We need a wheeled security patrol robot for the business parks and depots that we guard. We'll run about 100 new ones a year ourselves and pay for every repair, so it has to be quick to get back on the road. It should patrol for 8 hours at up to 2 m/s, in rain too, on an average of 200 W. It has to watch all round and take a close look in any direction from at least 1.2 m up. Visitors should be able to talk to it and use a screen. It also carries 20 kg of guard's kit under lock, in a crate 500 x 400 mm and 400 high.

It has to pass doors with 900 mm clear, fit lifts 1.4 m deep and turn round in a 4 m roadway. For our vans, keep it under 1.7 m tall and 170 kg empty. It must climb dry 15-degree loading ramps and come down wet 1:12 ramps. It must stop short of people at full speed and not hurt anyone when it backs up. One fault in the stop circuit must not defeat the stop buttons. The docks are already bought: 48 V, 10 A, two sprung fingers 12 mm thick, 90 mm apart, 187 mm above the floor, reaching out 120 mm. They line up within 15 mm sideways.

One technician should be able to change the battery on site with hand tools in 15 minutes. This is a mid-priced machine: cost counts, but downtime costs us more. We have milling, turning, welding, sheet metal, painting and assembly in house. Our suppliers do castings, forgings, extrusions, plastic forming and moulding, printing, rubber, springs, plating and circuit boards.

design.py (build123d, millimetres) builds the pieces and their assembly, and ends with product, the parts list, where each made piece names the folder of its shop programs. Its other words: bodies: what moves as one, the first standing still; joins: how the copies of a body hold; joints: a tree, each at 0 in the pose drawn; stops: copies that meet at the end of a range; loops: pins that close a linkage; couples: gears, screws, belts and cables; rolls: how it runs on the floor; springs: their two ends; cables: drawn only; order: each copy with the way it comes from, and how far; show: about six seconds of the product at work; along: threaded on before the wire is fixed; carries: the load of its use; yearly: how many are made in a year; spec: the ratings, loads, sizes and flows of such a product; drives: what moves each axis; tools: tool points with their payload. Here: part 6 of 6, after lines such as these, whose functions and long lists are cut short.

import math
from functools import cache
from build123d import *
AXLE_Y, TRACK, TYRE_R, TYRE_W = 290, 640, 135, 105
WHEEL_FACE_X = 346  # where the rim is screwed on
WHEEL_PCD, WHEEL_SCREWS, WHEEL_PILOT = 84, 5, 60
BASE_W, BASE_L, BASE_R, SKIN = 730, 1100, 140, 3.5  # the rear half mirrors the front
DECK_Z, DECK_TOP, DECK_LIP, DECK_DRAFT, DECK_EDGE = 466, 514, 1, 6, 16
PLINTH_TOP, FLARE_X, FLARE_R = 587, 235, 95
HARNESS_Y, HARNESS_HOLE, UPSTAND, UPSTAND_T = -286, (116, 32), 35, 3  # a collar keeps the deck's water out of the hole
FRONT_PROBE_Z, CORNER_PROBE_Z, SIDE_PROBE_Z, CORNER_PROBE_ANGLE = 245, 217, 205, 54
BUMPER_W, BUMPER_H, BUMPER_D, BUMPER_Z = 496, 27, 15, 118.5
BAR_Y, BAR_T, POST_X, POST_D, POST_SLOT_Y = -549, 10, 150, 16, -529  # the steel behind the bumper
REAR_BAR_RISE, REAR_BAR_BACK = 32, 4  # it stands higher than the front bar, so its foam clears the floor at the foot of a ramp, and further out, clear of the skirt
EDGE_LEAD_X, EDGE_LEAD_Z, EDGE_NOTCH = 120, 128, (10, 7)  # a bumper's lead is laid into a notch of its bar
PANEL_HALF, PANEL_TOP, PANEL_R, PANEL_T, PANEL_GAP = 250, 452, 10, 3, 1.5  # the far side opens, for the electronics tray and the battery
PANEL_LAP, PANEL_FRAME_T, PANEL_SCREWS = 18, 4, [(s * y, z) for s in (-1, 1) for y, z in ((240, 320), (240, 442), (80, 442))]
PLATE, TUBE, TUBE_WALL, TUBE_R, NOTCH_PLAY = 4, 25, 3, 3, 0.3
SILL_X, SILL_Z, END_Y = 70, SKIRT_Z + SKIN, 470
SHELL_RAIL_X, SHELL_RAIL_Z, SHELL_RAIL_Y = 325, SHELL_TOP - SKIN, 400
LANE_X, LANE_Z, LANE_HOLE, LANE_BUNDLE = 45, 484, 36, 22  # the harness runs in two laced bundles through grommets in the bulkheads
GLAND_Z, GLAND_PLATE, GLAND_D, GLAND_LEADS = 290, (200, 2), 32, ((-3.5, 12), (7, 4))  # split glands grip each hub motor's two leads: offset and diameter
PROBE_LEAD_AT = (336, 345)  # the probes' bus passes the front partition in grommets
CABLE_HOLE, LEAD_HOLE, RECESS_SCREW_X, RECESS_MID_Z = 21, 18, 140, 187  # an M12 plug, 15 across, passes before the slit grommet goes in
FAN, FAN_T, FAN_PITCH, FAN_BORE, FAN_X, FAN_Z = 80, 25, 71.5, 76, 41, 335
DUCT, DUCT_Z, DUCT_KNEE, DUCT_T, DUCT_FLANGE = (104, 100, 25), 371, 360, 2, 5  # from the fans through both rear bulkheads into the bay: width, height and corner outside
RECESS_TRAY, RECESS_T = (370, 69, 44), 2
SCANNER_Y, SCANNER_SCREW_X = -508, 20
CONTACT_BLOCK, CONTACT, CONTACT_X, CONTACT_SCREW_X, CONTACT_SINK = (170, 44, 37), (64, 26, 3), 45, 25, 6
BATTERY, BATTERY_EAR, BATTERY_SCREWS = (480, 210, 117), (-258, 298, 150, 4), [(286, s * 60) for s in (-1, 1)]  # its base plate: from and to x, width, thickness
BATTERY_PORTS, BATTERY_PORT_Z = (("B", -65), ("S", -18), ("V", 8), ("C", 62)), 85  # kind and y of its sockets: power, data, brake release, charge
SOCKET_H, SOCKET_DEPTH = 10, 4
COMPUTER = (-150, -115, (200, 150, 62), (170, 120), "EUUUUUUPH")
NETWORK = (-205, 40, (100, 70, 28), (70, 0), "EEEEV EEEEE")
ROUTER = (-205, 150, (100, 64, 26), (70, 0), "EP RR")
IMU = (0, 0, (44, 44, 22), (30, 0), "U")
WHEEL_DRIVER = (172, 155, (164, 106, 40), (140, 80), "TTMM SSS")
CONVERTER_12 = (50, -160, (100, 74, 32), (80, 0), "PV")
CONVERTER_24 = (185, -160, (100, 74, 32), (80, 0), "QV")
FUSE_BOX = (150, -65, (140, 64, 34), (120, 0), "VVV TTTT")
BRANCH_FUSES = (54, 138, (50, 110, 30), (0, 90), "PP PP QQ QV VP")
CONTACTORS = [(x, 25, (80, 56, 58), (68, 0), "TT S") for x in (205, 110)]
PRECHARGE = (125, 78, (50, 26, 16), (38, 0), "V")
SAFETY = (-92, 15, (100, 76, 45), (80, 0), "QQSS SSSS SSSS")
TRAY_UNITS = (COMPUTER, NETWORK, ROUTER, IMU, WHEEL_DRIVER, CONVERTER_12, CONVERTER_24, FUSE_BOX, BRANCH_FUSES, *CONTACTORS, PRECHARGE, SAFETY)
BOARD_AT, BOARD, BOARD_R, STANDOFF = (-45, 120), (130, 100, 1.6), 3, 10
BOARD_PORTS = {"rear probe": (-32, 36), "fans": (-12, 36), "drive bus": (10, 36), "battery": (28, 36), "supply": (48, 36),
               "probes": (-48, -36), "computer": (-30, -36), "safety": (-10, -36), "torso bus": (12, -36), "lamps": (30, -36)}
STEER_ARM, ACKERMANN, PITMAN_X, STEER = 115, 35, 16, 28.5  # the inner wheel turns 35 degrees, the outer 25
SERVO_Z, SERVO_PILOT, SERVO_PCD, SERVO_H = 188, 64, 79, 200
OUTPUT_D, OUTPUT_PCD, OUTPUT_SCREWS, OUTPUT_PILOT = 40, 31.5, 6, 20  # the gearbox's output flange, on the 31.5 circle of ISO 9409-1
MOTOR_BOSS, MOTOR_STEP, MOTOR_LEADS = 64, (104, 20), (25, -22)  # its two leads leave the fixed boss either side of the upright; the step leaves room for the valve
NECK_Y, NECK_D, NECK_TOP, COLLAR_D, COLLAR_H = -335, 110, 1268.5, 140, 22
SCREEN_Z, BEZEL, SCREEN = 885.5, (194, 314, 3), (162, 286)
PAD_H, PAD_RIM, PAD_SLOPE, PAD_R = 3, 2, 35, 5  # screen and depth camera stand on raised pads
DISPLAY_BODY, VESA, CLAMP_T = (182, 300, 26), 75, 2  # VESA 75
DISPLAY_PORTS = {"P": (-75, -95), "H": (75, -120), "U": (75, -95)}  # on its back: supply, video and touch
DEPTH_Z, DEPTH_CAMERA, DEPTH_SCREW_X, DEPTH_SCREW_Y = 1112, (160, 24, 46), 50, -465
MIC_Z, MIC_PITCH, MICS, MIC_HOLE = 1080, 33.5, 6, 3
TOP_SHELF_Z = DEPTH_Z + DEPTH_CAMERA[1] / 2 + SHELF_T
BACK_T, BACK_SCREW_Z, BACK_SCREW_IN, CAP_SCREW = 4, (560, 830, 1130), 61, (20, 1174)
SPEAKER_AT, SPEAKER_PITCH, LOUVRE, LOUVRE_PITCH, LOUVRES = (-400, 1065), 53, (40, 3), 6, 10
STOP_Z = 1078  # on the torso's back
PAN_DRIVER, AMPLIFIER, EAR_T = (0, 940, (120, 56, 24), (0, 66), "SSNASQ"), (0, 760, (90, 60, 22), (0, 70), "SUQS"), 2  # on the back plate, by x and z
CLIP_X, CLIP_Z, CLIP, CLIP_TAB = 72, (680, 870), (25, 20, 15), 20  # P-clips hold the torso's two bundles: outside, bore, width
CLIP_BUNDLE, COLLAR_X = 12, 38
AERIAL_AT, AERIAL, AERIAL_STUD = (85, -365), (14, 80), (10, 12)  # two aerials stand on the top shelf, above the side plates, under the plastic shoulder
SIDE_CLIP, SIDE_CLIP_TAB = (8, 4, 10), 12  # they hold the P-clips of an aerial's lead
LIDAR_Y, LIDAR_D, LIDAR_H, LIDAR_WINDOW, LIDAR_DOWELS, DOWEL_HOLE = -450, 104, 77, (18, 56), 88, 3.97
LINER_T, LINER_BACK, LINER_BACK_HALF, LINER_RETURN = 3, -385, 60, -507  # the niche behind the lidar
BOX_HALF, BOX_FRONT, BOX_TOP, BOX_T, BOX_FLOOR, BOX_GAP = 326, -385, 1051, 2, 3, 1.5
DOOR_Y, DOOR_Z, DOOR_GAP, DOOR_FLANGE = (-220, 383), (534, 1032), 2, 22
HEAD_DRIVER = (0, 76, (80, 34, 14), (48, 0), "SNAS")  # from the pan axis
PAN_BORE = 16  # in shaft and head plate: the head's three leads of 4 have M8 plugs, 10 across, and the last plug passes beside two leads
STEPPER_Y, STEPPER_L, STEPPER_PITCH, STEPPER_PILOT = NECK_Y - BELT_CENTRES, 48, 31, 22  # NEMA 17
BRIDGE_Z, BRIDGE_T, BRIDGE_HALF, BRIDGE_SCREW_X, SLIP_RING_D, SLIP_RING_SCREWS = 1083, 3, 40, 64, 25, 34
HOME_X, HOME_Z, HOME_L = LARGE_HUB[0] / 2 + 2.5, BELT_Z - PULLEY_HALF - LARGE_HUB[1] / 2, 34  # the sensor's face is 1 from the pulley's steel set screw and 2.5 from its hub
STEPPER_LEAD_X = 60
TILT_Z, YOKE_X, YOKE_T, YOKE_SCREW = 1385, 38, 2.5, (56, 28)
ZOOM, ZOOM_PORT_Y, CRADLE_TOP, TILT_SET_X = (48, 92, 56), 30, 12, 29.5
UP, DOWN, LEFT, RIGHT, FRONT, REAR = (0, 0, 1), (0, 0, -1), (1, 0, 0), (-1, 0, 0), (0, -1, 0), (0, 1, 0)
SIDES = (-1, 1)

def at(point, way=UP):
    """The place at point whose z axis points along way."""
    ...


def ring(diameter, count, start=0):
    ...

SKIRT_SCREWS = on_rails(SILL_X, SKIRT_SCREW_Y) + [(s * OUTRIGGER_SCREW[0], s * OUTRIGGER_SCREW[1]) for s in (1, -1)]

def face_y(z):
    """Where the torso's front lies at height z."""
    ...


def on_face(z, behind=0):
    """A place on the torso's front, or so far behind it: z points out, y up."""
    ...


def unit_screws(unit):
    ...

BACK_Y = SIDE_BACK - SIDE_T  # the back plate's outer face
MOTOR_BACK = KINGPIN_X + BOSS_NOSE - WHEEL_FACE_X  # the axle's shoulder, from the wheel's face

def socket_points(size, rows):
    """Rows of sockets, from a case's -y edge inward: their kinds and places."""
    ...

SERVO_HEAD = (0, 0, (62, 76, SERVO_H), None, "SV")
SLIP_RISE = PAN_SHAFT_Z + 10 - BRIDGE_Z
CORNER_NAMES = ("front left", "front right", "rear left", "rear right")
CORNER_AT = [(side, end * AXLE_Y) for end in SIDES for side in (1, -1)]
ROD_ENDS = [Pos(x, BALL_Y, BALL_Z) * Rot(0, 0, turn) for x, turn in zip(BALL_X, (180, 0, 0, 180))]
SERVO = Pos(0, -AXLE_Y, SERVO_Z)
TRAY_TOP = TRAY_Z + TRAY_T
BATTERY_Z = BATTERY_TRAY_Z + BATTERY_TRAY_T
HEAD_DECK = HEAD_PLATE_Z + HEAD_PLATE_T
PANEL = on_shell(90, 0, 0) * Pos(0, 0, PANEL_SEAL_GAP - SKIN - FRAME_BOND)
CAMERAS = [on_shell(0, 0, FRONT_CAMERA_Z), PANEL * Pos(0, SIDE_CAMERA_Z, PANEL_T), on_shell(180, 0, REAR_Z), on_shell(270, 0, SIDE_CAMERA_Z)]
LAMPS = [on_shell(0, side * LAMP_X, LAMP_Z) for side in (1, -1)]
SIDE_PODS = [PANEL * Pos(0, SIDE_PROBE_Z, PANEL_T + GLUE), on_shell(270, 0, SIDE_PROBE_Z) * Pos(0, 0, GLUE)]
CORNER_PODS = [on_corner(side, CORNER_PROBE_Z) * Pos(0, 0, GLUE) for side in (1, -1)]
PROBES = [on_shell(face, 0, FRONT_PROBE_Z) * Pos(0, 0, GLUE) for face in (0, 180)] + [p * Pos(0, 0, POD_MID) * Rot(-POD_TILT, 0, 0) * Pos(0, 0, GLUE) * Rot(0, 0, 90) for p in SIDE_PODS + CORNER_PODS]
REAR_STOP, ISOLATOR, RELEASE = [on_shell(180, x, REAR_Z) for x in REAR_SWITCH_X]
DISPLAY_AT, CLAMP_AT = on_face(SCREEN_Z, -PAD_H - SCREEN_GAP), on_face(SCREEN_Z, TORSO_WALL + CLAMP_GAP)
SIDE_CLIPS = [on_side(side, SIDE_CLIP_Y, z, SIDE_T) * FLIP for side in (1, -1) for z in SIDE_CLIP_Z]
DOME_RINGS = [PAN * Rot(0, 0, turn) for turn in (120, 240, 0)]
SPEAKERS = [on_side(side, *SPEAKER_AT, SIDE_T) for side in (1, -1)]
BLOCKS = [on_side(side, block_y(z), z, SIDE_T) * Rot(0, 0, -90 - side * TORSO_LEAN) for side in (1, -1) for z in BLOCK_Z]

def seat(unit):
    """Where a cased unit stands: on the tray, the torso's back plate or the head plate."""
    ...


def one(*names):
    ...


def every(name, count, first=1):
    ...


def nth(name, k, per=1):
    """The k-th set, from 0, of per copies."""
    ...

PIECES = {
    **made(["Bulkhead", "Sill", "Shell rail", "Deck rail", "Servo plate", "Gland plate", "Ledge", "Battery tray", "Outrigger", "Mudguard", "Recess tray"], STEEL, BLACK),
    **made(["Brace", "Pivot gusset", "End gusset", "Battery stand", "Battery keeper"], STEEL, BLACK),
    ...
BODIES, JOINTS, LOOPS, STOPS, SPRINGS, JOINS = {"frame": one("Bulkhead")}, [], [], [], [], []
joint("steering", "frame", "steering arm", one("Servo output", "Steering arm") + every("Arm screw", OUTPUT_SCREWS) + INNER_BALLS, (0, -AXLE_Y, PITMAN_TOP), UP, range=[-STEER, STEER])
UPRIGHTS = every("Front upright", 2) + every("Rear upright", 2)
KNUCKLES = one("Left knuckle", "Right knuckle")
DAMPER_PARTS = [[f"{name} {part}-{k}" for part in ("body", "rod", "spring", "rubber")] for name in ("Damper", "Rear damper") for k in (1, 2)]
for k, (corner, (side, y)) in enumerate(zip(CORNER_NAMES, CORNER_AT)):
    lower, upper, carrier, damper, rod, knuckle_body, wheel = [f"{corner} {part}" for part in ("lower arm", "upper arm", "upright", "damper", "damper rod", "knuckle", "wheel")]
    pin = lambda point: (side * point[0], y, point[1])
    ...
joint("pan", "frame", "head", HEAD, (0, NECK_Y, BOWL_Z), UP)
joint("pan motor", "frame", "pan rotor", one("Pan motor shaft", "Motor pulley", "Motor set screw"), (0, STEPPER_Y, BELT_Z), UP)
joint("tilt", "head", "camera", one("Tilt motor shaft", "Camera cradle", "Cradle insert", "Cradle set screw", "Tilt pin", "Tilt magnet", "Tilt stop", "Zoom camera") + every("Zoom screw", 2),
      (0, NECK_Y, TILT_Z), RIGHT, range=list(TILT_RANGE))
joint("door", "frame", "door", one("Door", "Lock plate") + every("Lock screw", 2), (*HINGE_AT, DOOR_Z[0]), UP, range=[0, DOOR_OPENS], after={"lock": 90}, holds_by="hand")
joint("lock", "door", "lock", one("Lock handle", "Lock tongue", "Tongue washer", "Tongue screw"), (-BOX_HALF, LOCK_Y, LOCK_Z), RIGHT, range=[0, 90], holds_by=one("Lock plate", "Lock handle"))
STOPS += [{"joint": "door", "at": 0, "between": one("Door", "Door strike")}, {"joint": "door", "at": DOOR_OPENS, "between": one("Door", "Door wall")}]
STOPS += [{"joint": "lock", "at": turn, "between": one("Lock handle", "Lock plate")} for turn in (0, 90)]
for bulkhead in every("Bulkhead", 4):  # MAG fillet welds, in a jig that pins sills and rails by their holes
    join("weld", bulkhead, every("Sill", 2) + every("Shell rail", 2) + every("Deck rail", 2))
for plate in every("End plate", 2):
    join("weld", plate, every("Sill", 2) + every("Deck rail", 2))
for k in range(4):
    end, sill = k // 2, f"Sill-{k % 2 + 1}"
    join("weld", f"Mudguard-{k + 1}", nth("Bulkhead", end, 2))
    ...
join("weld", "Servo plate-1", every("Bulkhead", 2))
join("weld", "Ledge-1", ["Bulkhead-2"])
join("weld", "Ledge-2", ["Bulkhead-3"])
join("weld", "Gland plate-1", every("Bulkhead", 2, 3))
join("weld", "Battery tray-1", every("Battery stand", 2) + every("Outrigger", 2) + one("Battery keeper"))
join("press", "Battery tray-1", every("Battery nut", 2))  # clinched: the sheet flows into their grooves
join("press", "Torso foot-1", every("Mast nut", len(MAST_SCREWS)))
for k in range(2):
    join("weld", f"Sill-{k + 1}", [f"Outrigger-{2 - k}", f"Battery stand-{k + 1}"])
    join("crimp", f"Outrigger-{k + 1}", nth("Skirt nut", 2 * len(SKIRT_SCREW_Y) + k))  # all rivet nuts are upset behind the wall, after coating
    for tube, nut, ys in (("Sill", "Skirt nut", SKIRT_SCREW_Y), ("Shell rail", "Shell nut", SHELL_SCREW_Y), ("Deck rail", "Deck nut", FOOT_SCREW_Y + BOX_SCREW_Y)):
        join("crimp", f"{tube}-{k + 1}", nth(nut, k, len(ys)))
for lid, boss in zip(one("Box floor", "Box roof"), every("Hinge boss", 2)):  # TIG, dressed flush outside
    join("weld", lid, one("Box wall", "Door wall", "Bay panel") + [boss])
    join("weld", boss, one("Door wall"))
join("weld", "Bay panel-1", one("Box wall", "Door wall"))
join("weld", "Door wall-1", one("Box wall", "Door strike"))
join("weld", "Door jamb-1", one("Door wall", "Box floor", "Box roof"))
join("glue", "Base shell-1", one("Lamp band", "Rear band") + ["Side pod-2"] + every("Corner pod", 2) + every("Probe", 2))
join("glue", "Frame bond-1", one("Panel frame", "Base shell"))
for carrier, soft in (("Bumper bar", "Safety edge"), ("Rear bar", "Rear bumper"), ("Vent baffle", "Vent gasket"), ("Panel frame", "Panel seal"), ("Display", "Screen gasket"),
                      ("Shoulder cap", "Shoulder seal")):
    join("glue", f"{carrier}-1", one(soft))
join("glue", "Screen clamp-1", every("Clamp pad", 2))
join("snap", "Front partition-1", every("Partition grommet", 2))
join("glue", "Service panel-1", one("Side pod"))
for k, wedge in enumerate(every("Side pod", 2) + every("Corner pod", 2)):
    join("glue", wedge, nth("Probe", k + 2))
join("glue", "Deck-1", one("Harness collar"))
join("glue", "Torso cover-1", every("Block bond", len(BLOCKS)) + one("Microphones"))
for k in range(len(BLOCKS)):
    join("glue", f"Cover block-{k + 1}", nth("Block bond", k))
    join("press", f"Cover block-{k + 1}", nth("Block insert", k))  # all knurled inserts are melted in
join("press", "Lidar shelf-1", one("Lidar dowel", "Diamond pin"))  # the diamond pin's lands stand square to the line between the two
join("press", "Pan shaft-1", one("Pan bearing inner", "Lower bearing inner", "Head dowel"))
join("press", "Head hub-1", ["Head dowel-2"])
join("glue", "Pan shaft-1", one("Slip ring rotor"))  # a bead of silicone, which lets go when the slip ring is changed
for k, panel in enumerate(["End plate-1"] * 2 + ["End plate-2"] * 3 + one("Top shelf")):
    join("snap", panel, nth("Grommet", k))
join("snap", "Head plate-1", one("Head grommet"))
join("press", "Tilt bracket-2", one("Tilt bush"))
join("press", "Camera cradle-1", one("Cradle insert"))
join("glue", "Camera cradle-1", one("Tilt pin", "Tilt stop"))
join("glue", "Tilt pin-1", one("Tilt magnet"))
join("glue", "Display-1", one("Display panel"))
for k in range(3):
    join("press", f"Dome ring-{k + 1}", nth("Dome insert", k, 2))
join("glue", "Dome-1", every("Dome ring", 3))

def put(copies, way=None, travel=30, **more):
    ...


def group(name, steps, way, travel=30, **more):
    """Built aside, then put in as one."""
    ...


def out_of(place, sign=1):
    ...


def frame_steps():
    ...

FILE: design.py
def corner_steps(k):
    (side, y), name = CORNER_AT[k], CORNER_NAMES[k]
    out, inward, middle, away = (side, 0, 0), (-side, 0, 0), (0, -math.copysign(1, y), 0), (0, math.copysign(1, y), 0)
    bushed = lambda copies: [put(copies[::2], (0, -side, 0), 15), put(copies[1::2], (0, side, 0), 15)]
    inner_sleeves, outer_sleeves, spacers, steps = nth("Inner sleeve", k, 3), nth("Outer sleeve", k, 3), nth("Damper spacer", k, 2), []
    for j, arm in enumerate(nth("Wishbone", k, 2)):
        steps += group(f"{name} arm {j + 1}", [put(arm), *bushed(nth("Wishbone bush", 2 * k + j, 2)), put(inner_sleeves[j], middle, 120)], out, 250)
    strut = [put(DAMPER_PARTS[k]), put([inner_sleeves[2], outer_sleeves[2]], middle, 80), put(spacers[0], (0, -side, 0), 45), put(spacers[1], (0, side, 0), 45)]
    bolts, drawn, aside = nth("Inner pin", k, 3), (0, 145 * middle[1], 0), (side * 300, 0, 0)
    steps += [*group(f"{name} damper", strut, None, path=[(side * 62, 0, 0), (0, 0, 360)]), put(nth("Shim", k, 3) + nth("Shim", k + 4, 3), out, 250)]
    steps += [put(bolts[0], path=[drawn, aside]), put(bolts[1:], path=[drawn, (0, 0, 20), aside]), put(nth("Inner pin nut", k, 3), away)]
    carrier = [put(UPRIGHTS[k]), *bushed(nth("Upright bush", k, 4)), put(outer_sleeves[:2], middle, 40)]
    if k < 2:
        mine = lambda piece: f"{piece}-{k + 1}"
        rings = lambda j: [f"Wheel bearing {ring}-{2 * k + j}" for ring in ("inner", "outer")]
        carrier += [put(f"Kingpin bush-{2 * k + 1}", DOWN, 60), put(f"Kingpin bush-{2 * k + 2}", UP, 80), put(KNUCKLES[k], out, 90), put(mine("Kingpin"), UP, 100),
                    put(mine("Kingpin washer"), DOWN), put(mine("Kingpin nut"), DOWN), put(mine("Stub axle"), out), put(nth("Stub screw", k, 4), out, 100),
                    *group(f"{name} hub", [put(mine("Front hub")), put(rings(2), inward, 60), put(mine("Hub spacer"), inward, 60), put(rings(1), inward), put(mine("Hub circlip"), inward)],
                        out, 90),
                    put(mine("Hub nut"), out)]
    else:
        mine = lambda piece: f"{piece}-{k - 1}"
        carrier += [put([mine("Hub motor stator"), mine("Hub motor rotor")], out, 110), put(mine("Torque plate"), inward, 40), put(mine("Torque screw"), inward, 50),
            put(mine("Axle nut"), inward, 40)]
    steps += [*group(f"{name} upright", carrier, out, 200), put(nth("Pin washer", k, 3), middle, 15), put(nth("Outer pin", k, 3), middle, 90),
              put(nth("Pin washer", k + 4, 3), away, 15), put(nth("Outer pin nut", k, 3), away, 20)]
    return steps


def steering_steps():
    steps = [put(one("Steering servo", "Servo output"), UP, 360), put(every("Servo screw", 4), DOWN, 130),
             put("Steering arm-1", path=[(0, 0, -8), (0, 130, 0), (0, 0, -150)]), put(every("Arm screw", OUTPUT_SCREWS), DOWN, 100), put(every("Ball spacer", 4), UP, 80)]
    for k in range(2):
        ends = [put([f"Rod end-{j + 1}", f"Rod end ball-{j + 1}"], tuple(-Plane(ROD_ENDS[j]).x_dir)) for j in (2 * k, 2 * k + 1)]
        nuts = [put(f"Jam nut-{j + 1}", tuple(-Plane(ROD_ENDS[j]).x_dir)) for j in (2 * k, 2 * k + 1)]
        steps += group(f"tie rod {k + 1}", [put(f"Tie rod-{k + 1}"), *nuts, *ends], UP, 80)
    return steps + [put(every("Outer ball screw", 2) + every("Inner ball screw", 2), UP, 60), put(every("Ball nut", 2), DOWN)]


def bay_steps():
    """The air's way and the walls of the closed bay."""
    aside = lambda end: [(0, -end * 40, 0), (0, 0, -45), (800, 0, 0)]
    houses = ("Left wheel house-1", "Right wheel house-1", "Right wheel house-2", "Left wheel house-2")
    steps = [put(every("Fan", 2), FRONT), put(every("Fan screw", 4), FRONT, 40),
             put("Air duct-1", path=[(0, -10, 0), (0, 0, 30), (0, -260, 0), (0, 0, 250)]), put(every("Duct screw", 4), path=[(0, -80, 0), (0, 0, 250)]),
             *group("baffle", [put("Vent baffle-1"), put("Vent gasket-1", REAR)], REAR), put(every("Baffle screw", 2), REAR, 80),
             *group("front partition", [put("Front partition-1"), put(every("Partition grommet", 2), REAR)], None, path=aside(-1)), put("Rear partition-1", path=aside(1)),
             put(every("Partition screw", 4), REAR), put(every("Partition screw", 4, 5), FRONT)]
    for k, (house, (side, y)) in enumerate(zip(houses, CORNER_AT)):
        *roof, wall = nth("House screw", k, 3)
        steps += [put(house, (side, 0, 0), 400), put(roof, DOWN), put(wall, (0, math.copysign(1, y), 0))]
    return steps


def wheel_steps():
    return [step for k, (side, _) in enumerate(CORNER_AT) for step in (put(nth("Rim", k) + nth("Tyre", k), (side, 0, 0), 130), put(nth("Wheel screw", k, WHEEL_SCREWS), (side, 0, 0), 50))]


def base_steps():
    units = one("Computer", "Network switch", "Router", "Inertial unit", "Wheel driver", "Converter 12 V", "Converter 24 V", "Fuse box", "Branch fuses", "Precharge resistor")
    units += one("Safety controller") + every("Contactor", 2)
    tray = [put("Equipment tray-1"), put(units, UP), put(every("Unit screw", sum(len(unit_screws(u)) for u in TRAY_UNITS)), DOWN),
            put(every("Standoff", 6), UP), put(every("Standoff screw", 6), DOWN), put("Control board-1", UP), put(every("Board screw", 6), UP)]
    shell, panel = [put("Base shell-1"), put("Lamp band-1", FRONT), put("Rear band-1", REAR, 180)], [put("Service panel-1")]
    shell += group("panel frame", [put("Panel frame-1"), put(one("Frame bond", "Panel seal"), out_of(PANEL))], out_of(PANEL, -1))
    host = lambda place: panel if place.position.X > SHELL_RAIL_X and abs(place.position.Y) < PANEL_HALF else shell
    for k, lamp in enumerate(LAMPS):
        shell += [put(nth("Lamp", k) + nth("Lamp lens", k), out_of(lamp)), put(nth("Lamp nut", k, 2), out_of(lamp, -1))]
    for k, (place, camera) in enumerate(zip(CAMERAS, one("Front camera") + every("Camera", 3))):
        host(place).extend([put([camera, *nth("Camera lens", k)], out_of(place)), put(nth("Camera nut", k), out_of(place, -1))])
    for copy, place in zip(every("Side pod", 2) + every("Corner pod", 2) + every("Probe", len(PROBES)), SIDE_PODS + CORNER_PODS + PROBES):
        host(place).append(put(copy, out_of(place)))
    outward, inward = out_of(REAR_STOP), out_of(REAR_STOP, -1)
    shell += [put(one("Stop button", "Stop head"), outward, 60), put(one("Release switch", "Release knob"), outward, 60), put(["Switch nut-1", "Switch nut-3"], inward, 50),
              put(one("Main switch", "Switch knob"), inward, 60), put("Switch nut-4", outward)]
    return [
        put(every("Grommet", 2), FRONT), put(every("Grommet", 3, 3), REAR),
        *group("scanner", [put("Recess tray-1"), put(one("Scanner", "Scanner window", "Scanner light"), FRONT, 80), put(every("Scanner screw", 2), DOWN)], FRONT),
        put(every("Recess screw", 2), FRONT, 90),
        *group("contacts", [put("Recess tray-2"), put("Contact block-1", REAR, 80), put(every("Block screw", 2), DOWN), put(every("Charging contact", 2), REAR),
            put(every("Contact screw", 4), REAR)], REAR),
        put(every("Recess screw", 2, 3), REAR, 90),
        put("Skirt-1", DOWN, 200), put(every("Skirt screw", len(SKIRT_SCREWS)), DOWN),
        put(every("Bumper post", 2), FRONT, 90), put("Bumper bar-1", FRONT), put(every("Bumper washer", 2), REAR), put(every("Bumper screw", 2), REAR, 100), put("Safety edge-1", FRONT),
        put(every("Rear post", 2), REAR, 90), put("Rear bar-1", REAR, 80), put(every("Bumper washer", 2, 3), FRONT), put(every("Rear bar screw", 2), FRONT, 105),
        put("Rear bumper-1", REAR, 80),
        *group("shell", shell, UP, 380), put(every("Shell screw", 6), UP),
        *group("electronics", tray, None, path=[(0, 0, 25), (680, 0, 0)]), put(every("Tray screw", 4), UP, 230),
        *group("deck", [put("Deck-1"), put("Harness collar-1", UP)], UP, 80),  # a bead of sealant goes round each of its screw holes
        # the battery goes in, and is changed, through the side opening, with all else in place
        put("Battery-1", LEFT, 640), put(every("Battery screw", 2), UP), *group("panel", panel, out_of(PANEL), 60), put(every("Panel screw", len(PANEL_SCREWS)), out_of(PANEL))]


def torso_steps():
    left, right = out_of(SPEAKERS[0]), out_of(SPEAKERS[1])
    side = lambda k, name: [put(name), put(nth("Speaker", k) + nth("Side clip", k, 2), out_of(SPEAKERS[k], -1)), put(nth("Side clip screw", k, 2), out_of(SPEAKERS[k])),
                            put(nth("Speaker screw", k, 4) + nth("Side clip nut", k, 2), out_of(SPEAKERS[k], -1), 50)]
    back = [put("Back plate-1"), put(["Stop button-2", "Stop head-2"], REAR, 60), put("Switch nut-2", FRONT, 50), put(every("Cable clip", 4), FRONT), put(every("Clip screw", 4), FRONT)]
    foot = [put("Torso foot-1"), put(every("Mast nut", 3), out_of(SPEAKERS[0], -1), 20), put(every("Mast nut", 3, 4), out_of(SPEAKERS[1], -1), 20)]
    waist = [put("Waist liner-1"), put(one("Lidar", "Lidar window"), FRONT, 150), put("Lidar washer-1", DOWN), put("Lidar screw-1", DOWN)]
    rings = lambda name: one(f"{name} bearing inner", f"{name} bearing outer")
    spindle = [put("Pan shaft-1"), put(rings("Pan"), DOWN, 160), put("Pan spacer-1", DOWN, 160), put(rings("Lower"), DOWN, 120), put("Pan circlip-1", DOWN, 100)]
    bridge = [put("Slip ring bridge-1"), put("Home sensor-1", LEFT), put("Sensor nut-1", RIGHT, 25), put("Sensor nut-2", LEFT)]
    top = [put("Top shelf-1"), put("Grommet-6", UP), put("Pan housing-1", UP), put(every("Housing screw", 4), DOWN, 50), *group("spindle", spindle, UP, 160),
           put(one("Pan motor", "Pan motor shaft"), UP, 40), put(every("Pan motor screw", 4), DOWN, 50), put(one("Pan pulley", "Motor pulley"), DOWN, 50),
           put(one("Pan set screw", "Motor set screw"), LEFT),
           put("Belt-1", in_place="wound"),  # endless: it is slipped over both pulleys, and the motor is drawn tight in its slots
           *group("bridge", bridge, DOWN, 50), put(every("Bridge screw", 2), DOWN, 50), put(one("Slip ring", "Slip ring rotor"), DOWN, 40),
           put(every("Slip ring screw", 2), DOWN, 50),
           put("Depth camera-1", DOWN, 50), put(every("Depth screw", 2), UP), put(every("Aerial", 2), UP), put(every("Aerial nut", 2), DOWN)]
    outward, inward = out_of(on_face(SCREEN_Z)), out_of(on_face(SCREEN_Z), -1)
    cover = [put("Torso cover-1")]
    for k, place in enumerate(BLOCKS):
        cover += group(f"block {k + 1}", [put(nth("Cover block", k)), put(nth("Block insert", k), out_of(place)), put(nth("Block bond", k), outward)], inward, 60)
    cover += [*group("display", [put(one("Display", "Display panel")), put("Screen gasket-1", inward, 50)], outward, 50),
              *group("clamp", [put("Screen clamp-1"), put(every("Clamp pad", 2), outward)], inward, 60), put(every("Display screw", 4), inward), put("Microphones-1", inward, 60)]
    return [
        *group("foot", foot, UP), put(every("Foot screw", 4), UP, 50), *group("left side", side(0, "Left side-1"), LEFT, 100), put(every("Mast screw", 3), left),
        *group("back", back, RIGHT, 200), put(every("Back screw", 3), REAR), *group("lidar shelf", [put("Lidar shelf-1"), put(one("Lidar dowel", "Diamond pin"), UP)], RIGHT, 300),
        *group("pan unit", top, RIGHT, 300), put(every("Side screw", 4), left),
        *group("right side", side(1, "Right side-1"), RIGHT, 100), put(every("Mast screw", 3, 4) + every("Side screw", 4, 9), right), put(every("Back screw", 3, 4), REAR),
        *group("cap", [put("Shoulder cap-1"), put("Shoulder seal-1", UP, 80)], UP, 130), put(every("Cap screw", 2), REAR), put("Neck-1", UP, 80), put(every("Neck screw", 3), UP, 50),
        # what follows comes off again from the front, with head and box in place
        put(one("Pan driver", "Amplifier"), FRONT, 300), put(every("Driver screw", 4), FRONT, 300),
        *group("waist", waist, None, path=[(0, 0, 10), (0, -180, 0)]), put(every("Liner screw", 2), UP),
        *group("cover", cover, FRONT, 240), put(every("Side screw", 4, 5), left), put(every("Side screw", 4, 13), right)]


def head_steps():
    dome = [put("Dome-1")]
    for k, place in enumerate(DOME_RINGS):
        dome += group(f"dome ring {k + 1}", [put(nth("Dome ring", k)), put(nth("Dome insert", k, 2), DOWN)], None, path=[tuple(-14 * Plane(place).x_dir), (0, 0, -40)])
    cradle = [put("Camera cradle-1"), put("Cradle insert-1", UP), put(one("Tilt pin", "Tilt stop"), RIGHT), put("Tilt magnet-1", RIGHT), put("Zoom camera-1", UP, 60),
              put(every("Zoom screw", 2), DOWN)]
    return [
        put("Head dowel-1", UP), *group("hub", [put("Head hub-1"), put("Head dowel-2", UP), put("Head bowl-1", UP, 50), put(every("Bowl screw", 4), UP)], UP),
        *group("head plate", [put("Head plate-1"), put("Head driver-1", UP), put(every("Head driver screw", 2), DOWN)], UP), put(every("Head screw", 4), UP, 60),
        put("Head grommet-1", UP),  # round the leads, once their plugs are through
        *group("tilt drive", [put("Tilt bracket-1"), put(one("Tilt motor", "Tilt motor shaft"), LEFT), put(every("Tilt motor screw", 4), RIGHT)], UP), put(every("Bracket screw", 2), UP),
        *group("cradle", cradle, RIGHT, 40), put("Cradle set screw-1", UP),
        *group("idler", [put("Tilt bracket-2"), put("Tilt bush-1", LEFT), put("Tilt encoder-1", RIGHT), put(every("Encoder screw", 4), LEFT)], RIGHT), put(every("Bracket screw", 2, 3), UP),
        *group("dome", dome, UP, 140), *[put(nth("Dome screw", k, 3), path=[(0, 0, -45), (side * 200, 0, 0)]) for k, side in enumerate(SIDES)]]


def box_steps():
    body = [put("Box floor-1"), put("Hinge boss-1", UP), *group("door wall", [put("Door wall-1"), put(one("Door strike", "Door jamb"), LEFT)], UP), put("Box wall-1", UP), put("Bay panel-1", UP),
            *group("roof", [put("Box roof-1"), put("Hinge boss-2", DOWN)], UP, 40)]
    door = [put("Door-1"), put(one("Lock plate", "Lock handle"), RIGHT), put(every("Lock screw", 2), LEFT), put("Lock tongue-1", LEFT), put("Tongue washer-1", LEFT), put("Tongue screw-1", LEFT)]
    hooked = {"at": (BOX_T - BOX_HALF, DOOR_Y[1], 0), "axis": DOWN, "angle": 2.5}  # the tongue goes behind the strike, then the door swings in
    return [*group("box", body, REAR, 200), put(every("Box screw", 6), path=[(0, 0, 50), (-500, 0, 0)]),
            *group("door", door, None, turn=hooked, path=[(-0.6, -14, 0), (-80, 0, 0)]), put("Hinge rod-1", UP, 540), put("Hinge plug-1", UP)]


def cable(d, colour, *corners):
    """A cable along a row of corners, which are rounded. A corner is a point on the frame, or (body, point)."""
    way = []
    for corner in corners:
        body, point = corner if len(tuple(corner)) == 2 else ("frame", corner)
        if not way or (Vector(point) - way[-1][1]).length > 0.5:
            way.append((body, Vector(point)))
    legs = [b - a for (_, a), (_, b) in zip(way, way[1:])]
    through = [(*way[0], legs[0])]
    for k, (body, point) in enumerate(way[1:-1]):
        before, after = legs[k : k + 2]
        cut = min(5 * d, before.length * (0.45 if k else 0.9), after.length * (0.45 if k < len(legs) - 2 else 0.9))
        through += [(body, point - before.normalized() * cut, before), (body, point + after.normalized() * cut, after)]
    through.append((*way[-1], legs[-1]))
    return {"d": d, "finish": f"{colour} rubber", "through": [[body, tuple(point), tuple(leg.normalized())] for body, point, leg in through]}


def loom(d, colour, start, end, z, lane=None):
    """The same above the tray: from both ends' own ways to height z, and there along y at x = lane, or straight across."""
    (ax, ay, _), (bx, by, _) = start[-1], end[-1]
    turns = [] if lane is None else [(lane, ay, z), (lane, by, z)]
    return cable(d, colour, *start, (ax, ay, z), *turns, (bx, by, z), *end[::-1])


def harness(d, colour, start, z, side, slot, end, leave):
    """From start up to height z and into the bundle on that side, at its slot of eight (a half: between two; None: the core); out of it at y = leave, and on to end."""
    dx, dz = (0, 0) if slot is None else ring(LANE_BUNDLE, 16)[round(2 * slot)]
    x, top, (ax, ay, _), (bx, by, bz) = side * (LANE_X + dx), LANE_Z + dz, start[-1], end[-1]
    rise, turn = [(ax, ay, z)] * (abs(ax - x) > 6 * d), [(x, by, bz)] * (abs(bx - x) > 8 * d)
    return cable(d, colour, *start, *rise, (x, ay, top), (x, leave, top), *turn, *end[::-1])


def along(place, *distances):
    """Points on a place's z axis."""
    return [tuple((place * Pos(0, 0, z)).position) for z in distances]


def plug(unit, k, *out, off=0):
    """The floor of a unit's k-th socket, and points so far in front of it."""
    _, x, y = socket_points(unit[2], unit[4])[k]
    return along(seat(unit) * Pos(x + off, y, unit[2][2] + SOCKET_H - SOCKET_DEPTH), 0, *out)


def header(name):
    return along(Pos(*BOARD_AT, TRAY_TOP + STANDOFF + BOARD[2]) * Pos(*BOARD_PORTS[name]), 7)


def from_battery(kind, x, off=0):
    """Out to x, beyond the tray's flange."""
    y = dict(BATTERY_PORTS)[kind] + off
    return [(reach, y, BATTERY_Z + BATTERY_PORT_Z) for reach in (BATTERY[0] / 2 + SOCKET_H - SOCKET_DEPTH, x)]


def down_torso(way, side, slot, z):
    """From the end of way into the bundle in that side's clips at height z, and down to the collar: the points, and their y in the collar."""
    dx, dy = (0, 0) if slot is None else ring(CLIP_BUNDLE, 5, 90)[slot]
    x, y = side * (CLIP_X + dx), BACK_Y - BACK_T - CLIP[0] / 2 + dy
    return [*way, (x, y, z), (x, y, CLIP_Z[0] - 30), (side * (COLLAR_X + dx), HARNESS_Y + dy, DECK_TOP + UPSTAND + 30)], HARNESS_Y + dy


def from_display(kind):
    return along(DISPLAY_AT * at((*DISPLAY_PORTS[kind], -DISPLAY_BODY[2]), DOWN), SOCKET_H - SOCKET_DEPTH, 60)


def from_aerial(side):
    """Out of the stud, down the side plate through its two clips, and to the collar: the points, and their y in the collar."""
    low, high = [place * Pos(SIDE_CLIP_TAB, 0, SIDE_CLIP[0] / 2) for place in SIDE_CLIPS[1 - side : 3 - side]]
    stud = [(side * AERIAL_AT[0], AERIAL_AT[1], TOP_SHELF_Z - AERIAL_STUD[1] - drop) for drop in (0, 50)]
    down = (low.position - high.position).normalized() * 30
    return [*stud, tuple(high.position - down), tuple(low.position + down), (side * COLLAR_X * 0.6, HARNESS_Y, DECK_TOP + UPSTAND + 40)], HARNESS_Y


def from_slip_ring(k):
    """Its fixed leads: 24 V (0), Ethernet (1) and CAN (2)."""
    x, y = ring(PAN_BORE - 4, 3)[k]
    return [(x, NECK_Y + y, SLIP_RING_END - drop) for drop in (0, 28)]


def from_rotor(k):
    """Its turning leads, up the pan shaft."""
    x, y = ring(6, 3, 30)[(0, 2, 1)[k]]
    return [(x, NECK_Y + y, z) for z in (ROTOR_END, HEAD_DECK + 16)]


def from_wheel(k, lead):
    """A hub motor's phase (0) or brake (1) lead: beside the upright, in a slack loop, and up through the gland."""
    side, y = CORNER_AT[k]
    beside, x = y + side * MOTOR_LEADS[lead], side * SILL_X + GLAND_LEADS[lead][0]
    held = [(f"{CORNER_NAMES[k]} upright", (side * reach, beside, TYRE_R)) for reach in (WHEEL_FACE_X + MOTOR_BACK, 160)]
    return [*held, (x, beside, TYRE_R), (x, y, GLAND_Z - 70), (x, y, GLAND_Z + 70)]

def from_edge(end):
    """The lead of the front (-1) or rear bumper: through the bar's notch, the skirt and a grommet, and up the end bay."""
    x, notch = -end * EDGE_LEAD_X, BUMPER_Z + 1 - BUMPER_H / 2 + EDGE_NOTCH[1] / 2
    bar = [(BAR_T - BAR_Y, notch)] if end < 0 else [(REAR_BAR_BACK - BAR_Y + y, notch + REAR_BAR_RISE) for y in (BAR_T, -2)]
    return [(x, end * y, z) for y, z in (*bar, (541, notch), (505, EDGE_LEAD_Z), (430, EDGE_LEAD_Z), (430, 440))]


def past_duct(side, y):
    """Up the rear end bay, between the air duct and the brace."""
    return [(side * (SILL_X + 2), y, z) for z in (FAN_Z - FAN, DUCT_Z + DUCT[1] / 2 + 10)]


def from_contact(side):
    return [(side * CONTACT_X, y, RECESS_MID_Z) for y in (END_Y + PLATE + RECESS_TRAY[1], 410)] + past_duct(side, 374)


def from_isolator(stud, x):
    end = (ISOLATOR * Pos(4, stud * 12, -SKIN - 38)).position
    return [tuple(end), (x, end.Y, end.Z), (x, END_Y - 32, end.Z)]


def from_release(dx, dz, reach):
    return along(RELEASE * Pos(dx, dz), -42, -reach)


def brake_lead(k, dx, reach):
    side, way = CORNER_AT[k][0], from_release(dx, -4, reach)
    _, y, z = way[-1]
    x, top = side * LANE_X, LANE_Z - LANE_BUNDLE / 2
    return cable(4, "grey", *way, (x, y, z), (x, 375, top), (x, AXLE_Y + 25, top), *from_wheel(k, 1)[::-1])


def to_servo(k):
    _, x, y = socket_points(SERVO_HEAD[2], SERVO_HEAD[4])[k]
    return along(SERVO * Pos(x, y, SERVO_H + SOCKET_H - SOCKET_DEPTH), 0, 25), y - AXLE_Y + 20


def on_head(*points):
    return [("head", point) for point in points]


PROBE_WAYS = [along(place, -4, -38) for place in PROBES]  # front, rear, left, right, left corner, right corner
SLIP_RING_END = BRIDGE_Z - 36
ROTOR_END = BRIDGE_Z + SLIP_RISE
HEAD_BUS = (("yellow", 0, 7, 3), ("green", 2, -7, 2))  # 24 V and CAN through the slip ring: colour, lead, x and the pan driver's socket

# Rails
#   48 V  battery, 125 A fuse -> main switch, 150 A -> fuse box; 16 mm2 cores, 91 A peak in all
#   48 V  drives, 86 A peak (2 x 39 A for 100 N m at full speed, 8 A steering): fuse 100 A -> two contactors in series -> wheel driver; 16 mm2
#         from the driver's terminals: fuse 10 A -> steering servo, 1.5 mm2;  motor phases 42 A peak, 4 mm2, on M23 plugs
#   48 V  brakes, 0.5 A: the pack's 5 A outlet -> release switch -> safety controller's contacts -> release switch -> both brakes
#   48 V  PoE, 0.9 A: fuse 3 A -> network switch, whose booster holds the voltage as the pack runs down -> four cameras, lidar, scanner, and the zoom camera through the slip ring
#   24 V  fuse 5 A -> converter, 5 A -> fuse 2 A -> amplifier;  -> fuse 3 A -> safety controller -> its output, fuse 2 A -> pan driver -> slip ring -> head driver
#   12 V  fuse 10 A -> converter, 20 A -> fuses 10 A computer, 2 A router, 2 A display, 3 A control board;  5 V  control board, 0.5 A -> probes
#   48 V  charge, 10 A: contacts -> the pack's charge port, dead until its BMS sees a charger
# Loads and inputs
#   hub motors with their encoders: wheel driver, which asks the safety controller to lift or drop the brakes
#   steering servo with its encoder: own driver, on the wheel driver's CAN; its terminator closes this end of the bus
#   pan motor, home sensor: pan driver;  tilt motor, its encoder and the absolute tilt encoder: head driver
#   CAN: control board -> pan driver -> slip ring -> head driver, whose terminator closes the other end;  the slip ring's 12 ways are 8 Ethernet, 2 supply and 2 CAN
#   lamps, fans, probes, BMS: control board;  depth camera, microphones, inertial unit, amplifier, the display's touch: computer, USB;  its video: HDMI
#   both aerials in the shoulder: router, on coaxial leads
# Cooling: the fans draw about 55 m3/h through slots and baffle and blow it down the duct into the closed bay; its 90 W warm it by 5 K, and it leaves at the front
# Speed limits: 2 m/s, but 1 m/s down a ramp and 0.2 m/s in reverse; ramps steeper than 1:12 are one-way, upward
# Stopping, all of it in the safety controller
#   both contacts of both stop buttons are two channels, watched for cross faults; a stop, or the loss of the control board's permit, takes the wheel driver's
#     torque off and opens both contactors, the brakes' feed and the head's 24 V: all five drives are dead and the spring brakes close, while the computer stays on
#   it restarts only when both mirror contacts have closed; the first contactor charges the drivers through the resistor, and the second closes 1 s later
#   a pressed bumper or the scanner's field stops the robot and bars that direction only, so it can back off
#   the field is switched with the encoders' speed, and ends 0.45 m ahead of the scanner up to 0.4 m/s, 1.3 m to 0.8, 3.2 m to 1.5 and 5 m to 2 m/s: the rear brakes
#     stop within each on the level, and at up to 1 m/s also down a wet 1:12 ramp, which is the steepest that it drives down; it slows to the next field when something enters the one that it has
#   the shortest field ends before a 15 degree ramp rises into the scanner's plane, so the robot drives onto it at 0.4 m/s
#   the release switch stops the drives and feeds the brakes straight from the pack, also with the main switch off, so the robot can be pushed
CABLES = [
    harness(9, "red", from_battery("B", 300, 10), 400, 1, 7, from_isolator(-1, 62), 400),  # battery to main switch, and on to the drives
    harness(9, "red", plug(FUSE_BOX, 3), 425, 1, 5, from_isolator(1, 45), 400),
    loom(9, "black", from_battery("B", 300, -10), plug(FUSE_BOX, 4), 385),
    loom(9, "red", plug(FUSE_BOX, 5), plug(CONTACTORS[0], 1), 400),
    loom(9, "red", plug(CONTACTORS[0], 0), plug(CONTACTORS[1], 1), 410),
    loom(9, "red", plug(CONTACTORS[1], 0), plug(WHEEL_DRIVER, 0), 425),
    loom(9, "black", plug(FUSE_BOX, 6), plug(WHEEL_DRIVER, 1), 385),
    *[loom(3, "red", plug(PRECHARGE, 0, off=3 * side), plug(CONTACTORS[1], k), 385) for k, side in enumerate(SIDES)],
    harness(12, "orange", plug(WHEEL_DRIVER, 3), 445, 1, None, from_wheel(2, 0), AXLE_Y),  # hub motors
    harness(12, "orange", plug(WHEEL_DRIVER, 2), 430, -1, None, from_wheel(3, 0), AXLE_Y),
    harness(5, "red", from_battery("V", 290), 380, 1, 1, from_release(4, 4, 100), 380),  # brakes
    harness(6, "yellow", plug(SAFETY, 7), 445, 1, 2, from_release(-4, 4, 92), 385),
    brake_lead(2, 4, 125), brake_lead(3, -4, 115),
    *[loom(3.5, colour, plug(WHEEL_DRIVER, k), plug(BRANCH_FUSES, 7, off=4 * k - 2), 368 + 6 * k) for k, colour in enumerate(("red", "black"))],  # steering servo
    harness(5, "orange", plug(BRANCH_FUSES, 8), 380, 1, 6, *to_servo(1)),
    harness(4, "green", plug(WHEEL_DRIVER, 6), 390, -1, 5, *to_servo(0)),
    loom(5, "red", plug(FUSE_BOX, 0), plug(CONVERTER_12, 1), 360),  # converters
    loom(5, "red", plug(FUSE_BOX, 2), plug(CONVERTER_24, 1), 360),
    loom(4, "red", plug(FUSE_BOX, 1), plug(NETWORK, 4), 420),
    loom(6, "yellow", plug(CONVERTER_12, 0), plug(BRANCH_FUSES, 0), 365),  # 12 V
    loom(5, "yellow", plug(BRANCH_FUSES, 1), plug(COMPUTER, 7), 390),
    loom(4, "yellow", plug(BRANCH_FUSES, 2), plug(ROUTER, 1), 355),
    loom(5, "yellow", plug(BRANCH_FUSES, 3), header("supply"), 360),
    harness(4, "yellow", plug(BRANCH_FUSES, 9), 398, -1, 2.5, *down_torso(from_display("P"), -1, 4, 725)),
    loom(5, "yellow", plug(CONVERTER_24, 0), plug(BRANCH_FUSES, 4), 415),  # 24 V
    loom(4, "yellow", plug(BRANCH_FUSES, 5), plug(SAFETY, 0), 390),
    harness(4, "yellow", plug(BRANCH_FUSES, 6), 380, 1, 4, *down_torso([*plug(AMPLIFIER, 2, 45), (45, -338, 735)], 1, 2, 705)),
    harness(5, "yellow", plug(SAFETY, 1), 445, 1, 3, *down_torso([*plug(PAN_DRIVER, 5, 50), (47, -345, 880)], 1, 3, 820)),
    harness(6, "red", from_battery("C", 290, 7), 380, 1, 3, from_contact(1), 395),  # charging; soldered to the backs of the contacts
    harness(6, "black", from_battery("C", 290, -7), 385, -1, 3, from_contact(-1), 395),

    harness(5, "yellow", plug(SAFETY, 8), 405, -1, 0, along(REAR_STOP, -42, -110), 380),  # safety controller
    harness(5, "yellow", plug(SAFETY, 4), 445, -1, 1, *down_torso([(-10, BACK_Y - 35, STOP_Z), (-CLIP_X, BACK_Y - 35, STOP_Z)], -1, 0, 980)),
    harness(4, "yellow", plug(SAFETY, 3), 435, 1, 2, from_edge(-1), -380),
    harness(4, "yellow", plug(SAFETY, 9), 380, -1, 1, from_edge(1), 380),
    harness(4, "yellow", plug(SAFETY, 2), 380, -1, 0, [(-4, y, RECESS_MID_Z) for y in (SCANNER_Y + 19, -420)] + [(-40, -420, 300)], -420),
    *[loom(4, "grey", plug(SAFETY, 5 + k), plug(unit, 2), 412 - 8 * k) for k, unit in enumerate(CONTACTORS)],
    loom(5, "grey", plug(SAFETY, 11), plug(WHEEL_DRIVER, 5), 405),
    loom(4, "grey", plug(SAFETY, 10), header("safety"), 370),

    loom(4, "grey", header("battery"), from_battery("S", 285), 360, 240),  # control board
    loom(4, "green", header("drive bus"), plug(WHEEL_DRIVER, 4), 395),
    harness(4, "green", header("torso bus"), 445, 1, None, *down_torso([*plug(PAN_DRIVER, 4, 60), (26, -355, 880)], 1, 1, 830)),
    loom(4, "grey", header("computer"), plug(COMPUTER, 6), 405),
    harness(4, "grey", header("lamps"), 380, -1, 3, along(LAMPS[1] * Pos(-10, 0), -18, -110), -380),
    cable(4, "grey", *along(LAMPS[1] * Pos(20, 0), -18, -40), (-90, -505, 455), (90, -505, 455), *along(LAMPS[0] * Pos(-20, 0), -40, -18)),
    harness(4, "grey", header("fans"), 380, -1, 5, [(-FAN_X - 20, END_Y - FAN_T / 2, FAN_Z + FAN / 2 + rise) for rise in (0, 40)], 410),
    cable(4, "grey", *[(s * 25, END_Y - FAN_T / 2, FAN_Z + FAN / 2 + rise) for s, rise in ((-1, 0), (-1, 15), (1, 15), (1, 0))]),
    harness(4, "grey", header("rear probe"), 385, -1, 4, [*along(PROBES[1], -4, -130), *past_duct(-1, 364)], 395),
    loom(4, "grey", header("probes"), along(PROBES[3], -4, -80), 445),  # the other probes share one bus
    *[cable(4, "grey", *PROBE_WAYS[side], *[(s * PROBE_LEAD_AT[0], y, PROBE_LEAD_AT[1]) for y in (-45, -440)], (s * 310, -475, 300), *PROBE_WAYS[side + 2][::-1])
      for side, s in ((2, 1), (3, -1))],
    *[cable(4, "grey", *PROBE_WAYS[corner], (s * 230, -510, FRONT_PROBE_Z), *PROBE_WAYS[0][::-1]) for corner, s in ((4, 1), (5, -1))],

    loom(5, "blue", plug(NETWORK, 1), plug(COMPUTER, 0), 390),  # Ethernet
    loom(5, "blue", plug(NETWORK, 6), plug(ROUTER, 0), 355),
    harness(5, "blue", plug(NETWORK, 0), 390, -1, 4, along(CAMERAS[0], -21, -110), -385),
    loom(5, "blue", plug(NETWORK, 9), along(CAMERAS[1], -21, -50), 455),
    harness(5, "blue", plug(NETWORK, 8), 405, -1, 2, along(CAMERAS[2], -21, -110), 385),
    loom(5, "blue", plug(NETWORK, 5), along(CAMERAS[3], -21, -60), 450),
    harness(5, "blue", plug(NETWORK, 2), 400, -1, 6, [(3, y, RECESS_MID_Z) for y in (SCANNER_Y + 19, -400)] + [(-35, -400, 300)], -400),
    harness(6, "blue", plug(NETWORK, 3), 445, -1, None, [(0, y, PLINTH_TOP + 13) for y in (LIDAR_Y + LIDAR_D / 2, LINER_BACK + 30)] + [(-15, HARNESS_Y, PLINTH_TOP + 13)], HARNESS_Y),
    harness(4, "blue", plug(NETWORK, 7), 445, -1, 2, *down_torso(from_slip_ring(1), -1, 2, 985)),
    *[harness(3, "black", plug(ROUTER, port), 375 + 5 * port, side, slot, *from_aerial(side)) for port, side, slot in ((2, -1, 3.5), (3, 1, 5))],  # aerials

    loom(4, "black", plug(COMPUTER, 5), plug(IMU, 0), 385),  # USB
    harness(4, "black", plug(COMPUTER, 4), 385, 1, 7, *down_torso(from_display("U"), 1, 4, 735)),
    harness(4, "black", plug(COMPUTER, 3), 410, -1, 7, *down_torso([(-45, face_y(DEPTH_Z) - PAD_H + y, DEPTH_Z) for y in (DEPTH_CAMERA[2], 75)] + [(-45, -425, 1020)], -1, 3, 915)),
    harness(3, "black", plug(COMPUTER, 2), 385, 1, 0, *down_torso(along(on_face(MIC_Z) * Pos(80, 0), -10, -45), 1, 0, 905)),
    harness(4, "black", plug(COMPUTER, 1), 390, -1, 0, *down_torso([*plug(AMPLIFIER, 1, 45), (-45, -338, 735)], -1, 1, 705)),
    harness(6, "black", plug(COMPUTER, 8), 400, 1, 1, *down_torso(from_display("H"), 1, None, 720)),  # HDMI

    *[cable(4, "white", *along(SPEAKERS[k], -36, -52), (s * 60, SPEAKER_AT[0], 820), *plug(AMPLIFIER, port, 95)[::-1]) for k, s, port in ((0, 1, 3), (1, -1, 0))],  # in the torso
    cable(4, "grey", (21, STEPPER_Y, 1166), (STEPPER_LEAD_X, STEPPER_Y, 1166), (STEPPER_LEAD_X, STEPPER_Y, 1085), (20, STEPPER_Y, 1000), *plug(PAN_DRIVER, 0, 115)[::-1]),
    cable(3, "grey", (HOME_X + HOME_L, NECK_Y, HOME_Z), (78, NECK_Y, HOME_Z), (78, NECK_Y, 1010), (-20, NECK_Y + 10, 985), *plug(PAN_DRIVER, 1, 28)[::-1]),
    *[cable(4, colour, *from_slip_ring(k), (x, -372, 975), *plug(PAN_DRIVER, port, 75)[::-1]) for colour, k, x, port in HEAD_BUS],

    *[cable(4, colour, *on_head(*from_rotor(k), (x, NECK_Y + 42, HEAD_DECK + 16), (x, NECK_Y + 42, 1350), *plug(HEAD_DRIVER, port - 1, 24)[::-1]))  # in the head
      for colour, k, x, port in HEAD_BUS],
    cable(4, "blue", *on_head(*from_rotor(1), (-25, NECK_Y + 35, HEAD_DECK + 16), (-75, NECK_Y + 65, 1345), (-45, NECK_Y + 85, TILT_Z + 65)),
          *[("camera", (0, NECK_Y + ZOOM_PORT_Y, TILT_Z + ZOOM[2] / 2 + z)) for z in (50, SOCKET_H - SOCKET_DEPTH)]),
    cable(3, "grey", *on_head((53, NECK_Y + 12, 1320), (53, NECK_Y + 100, 1320), (25, NECK_Y + 100, 1345), *plug(HEAD_DRIVER, 3, 18)[::-1])),
    cable(3, "grey", *on_head(*[(-50, NECK_Y + y, TILT_Z - 22) for y in (14, 40)], *plug(HEAD_DRIVER, 0, 22)[::-1])),
]


product = {
    "name": "Wheeled security patrol robot",
    "yearly": 100,
    "pieces": PIECES,
    "bodies": BODIES,
    "joins": JOINS,
    "joints": JOINTS,
    "loops": LOOPS,
    "stops": STOPS,
    "springs": SPRINGS,
    "couples": [{"follows": "pan motor", "drive": "pan", "between": one("Motor pulley", "Pan pulley"), "belt": "Belt-1"}],
    "rolls": {"along": FRONT, "wheels": [[f"{corner} wheel", f"Tyre-{k + 1}"] for k, corner in enumerate(CORNER_NAMES)]},
    "drives": [
        *[{"joint": f"{corner} wheel", "by": nth("Hub motor stator", k) + nth("Hub motor rotor", k), "rated": 30, "peak": 100, "speed": 850, "brake": True} for k,
            corner in enumerate(CORNER_NAMES[2:])],
        {"joint": "steering", "by": one("Steering servo", "Servo output"), "rated": 30, "peak": 50, "speed": 60},
        {"joint": "pan", "by": one("Pan motor", "Pan motor shaft"), "rated": 1.1, "peak": 2, "speed": 60},
        {"joint": "tilt", "by": one("Tilt motor", "Tilt motor shaft"), "rated": 1, "peak": 1.5, "speed": 30}],
    "tools": [{"on": "Box floor-1", "at": (0, 130, DECK_TOP + BOX_FLOOR), "payload_kg": 20}],
    "carries": [{"on": one("Box floor"), "newtons": 200}],
    "cables": CABLES,
    "order": [*frame_steps(), *[step for k in range(4) for step in corner_steps(k)], *steering_steps(), *bay_steps(), *wheel_steps(), *base_steps(), *torso_steps(), *head_steps(), *box_steps()],
    "show": [
        {"move": {"roll": 500}, "seconds": 1.5},
        {"move": {"steering": STEER, "pan": 90, "tilt": 40}, "seconds": 1},
        {"move": {"steering": -STEER, "pan": 270, "tilt": -20}, "seconds": 1.5},
        {"move": {"steering": 0, "pan": 360, "tilt": 0, "lock": 90}, "seconds": 1},
        {"move": {"door": 90}, "seconds": 1},
        {"light": True, "seconds": 0.5}],
    # Upstands, seals and the baffle turn rain away, and the wheel houses spray; the bay is vented and the door has no seal, so no IP number is stated
    "spec": {"size": [1225, 767, 1500], "grams": 148000, "volts": 48, "watts": 200, "run_hours": 8},
}
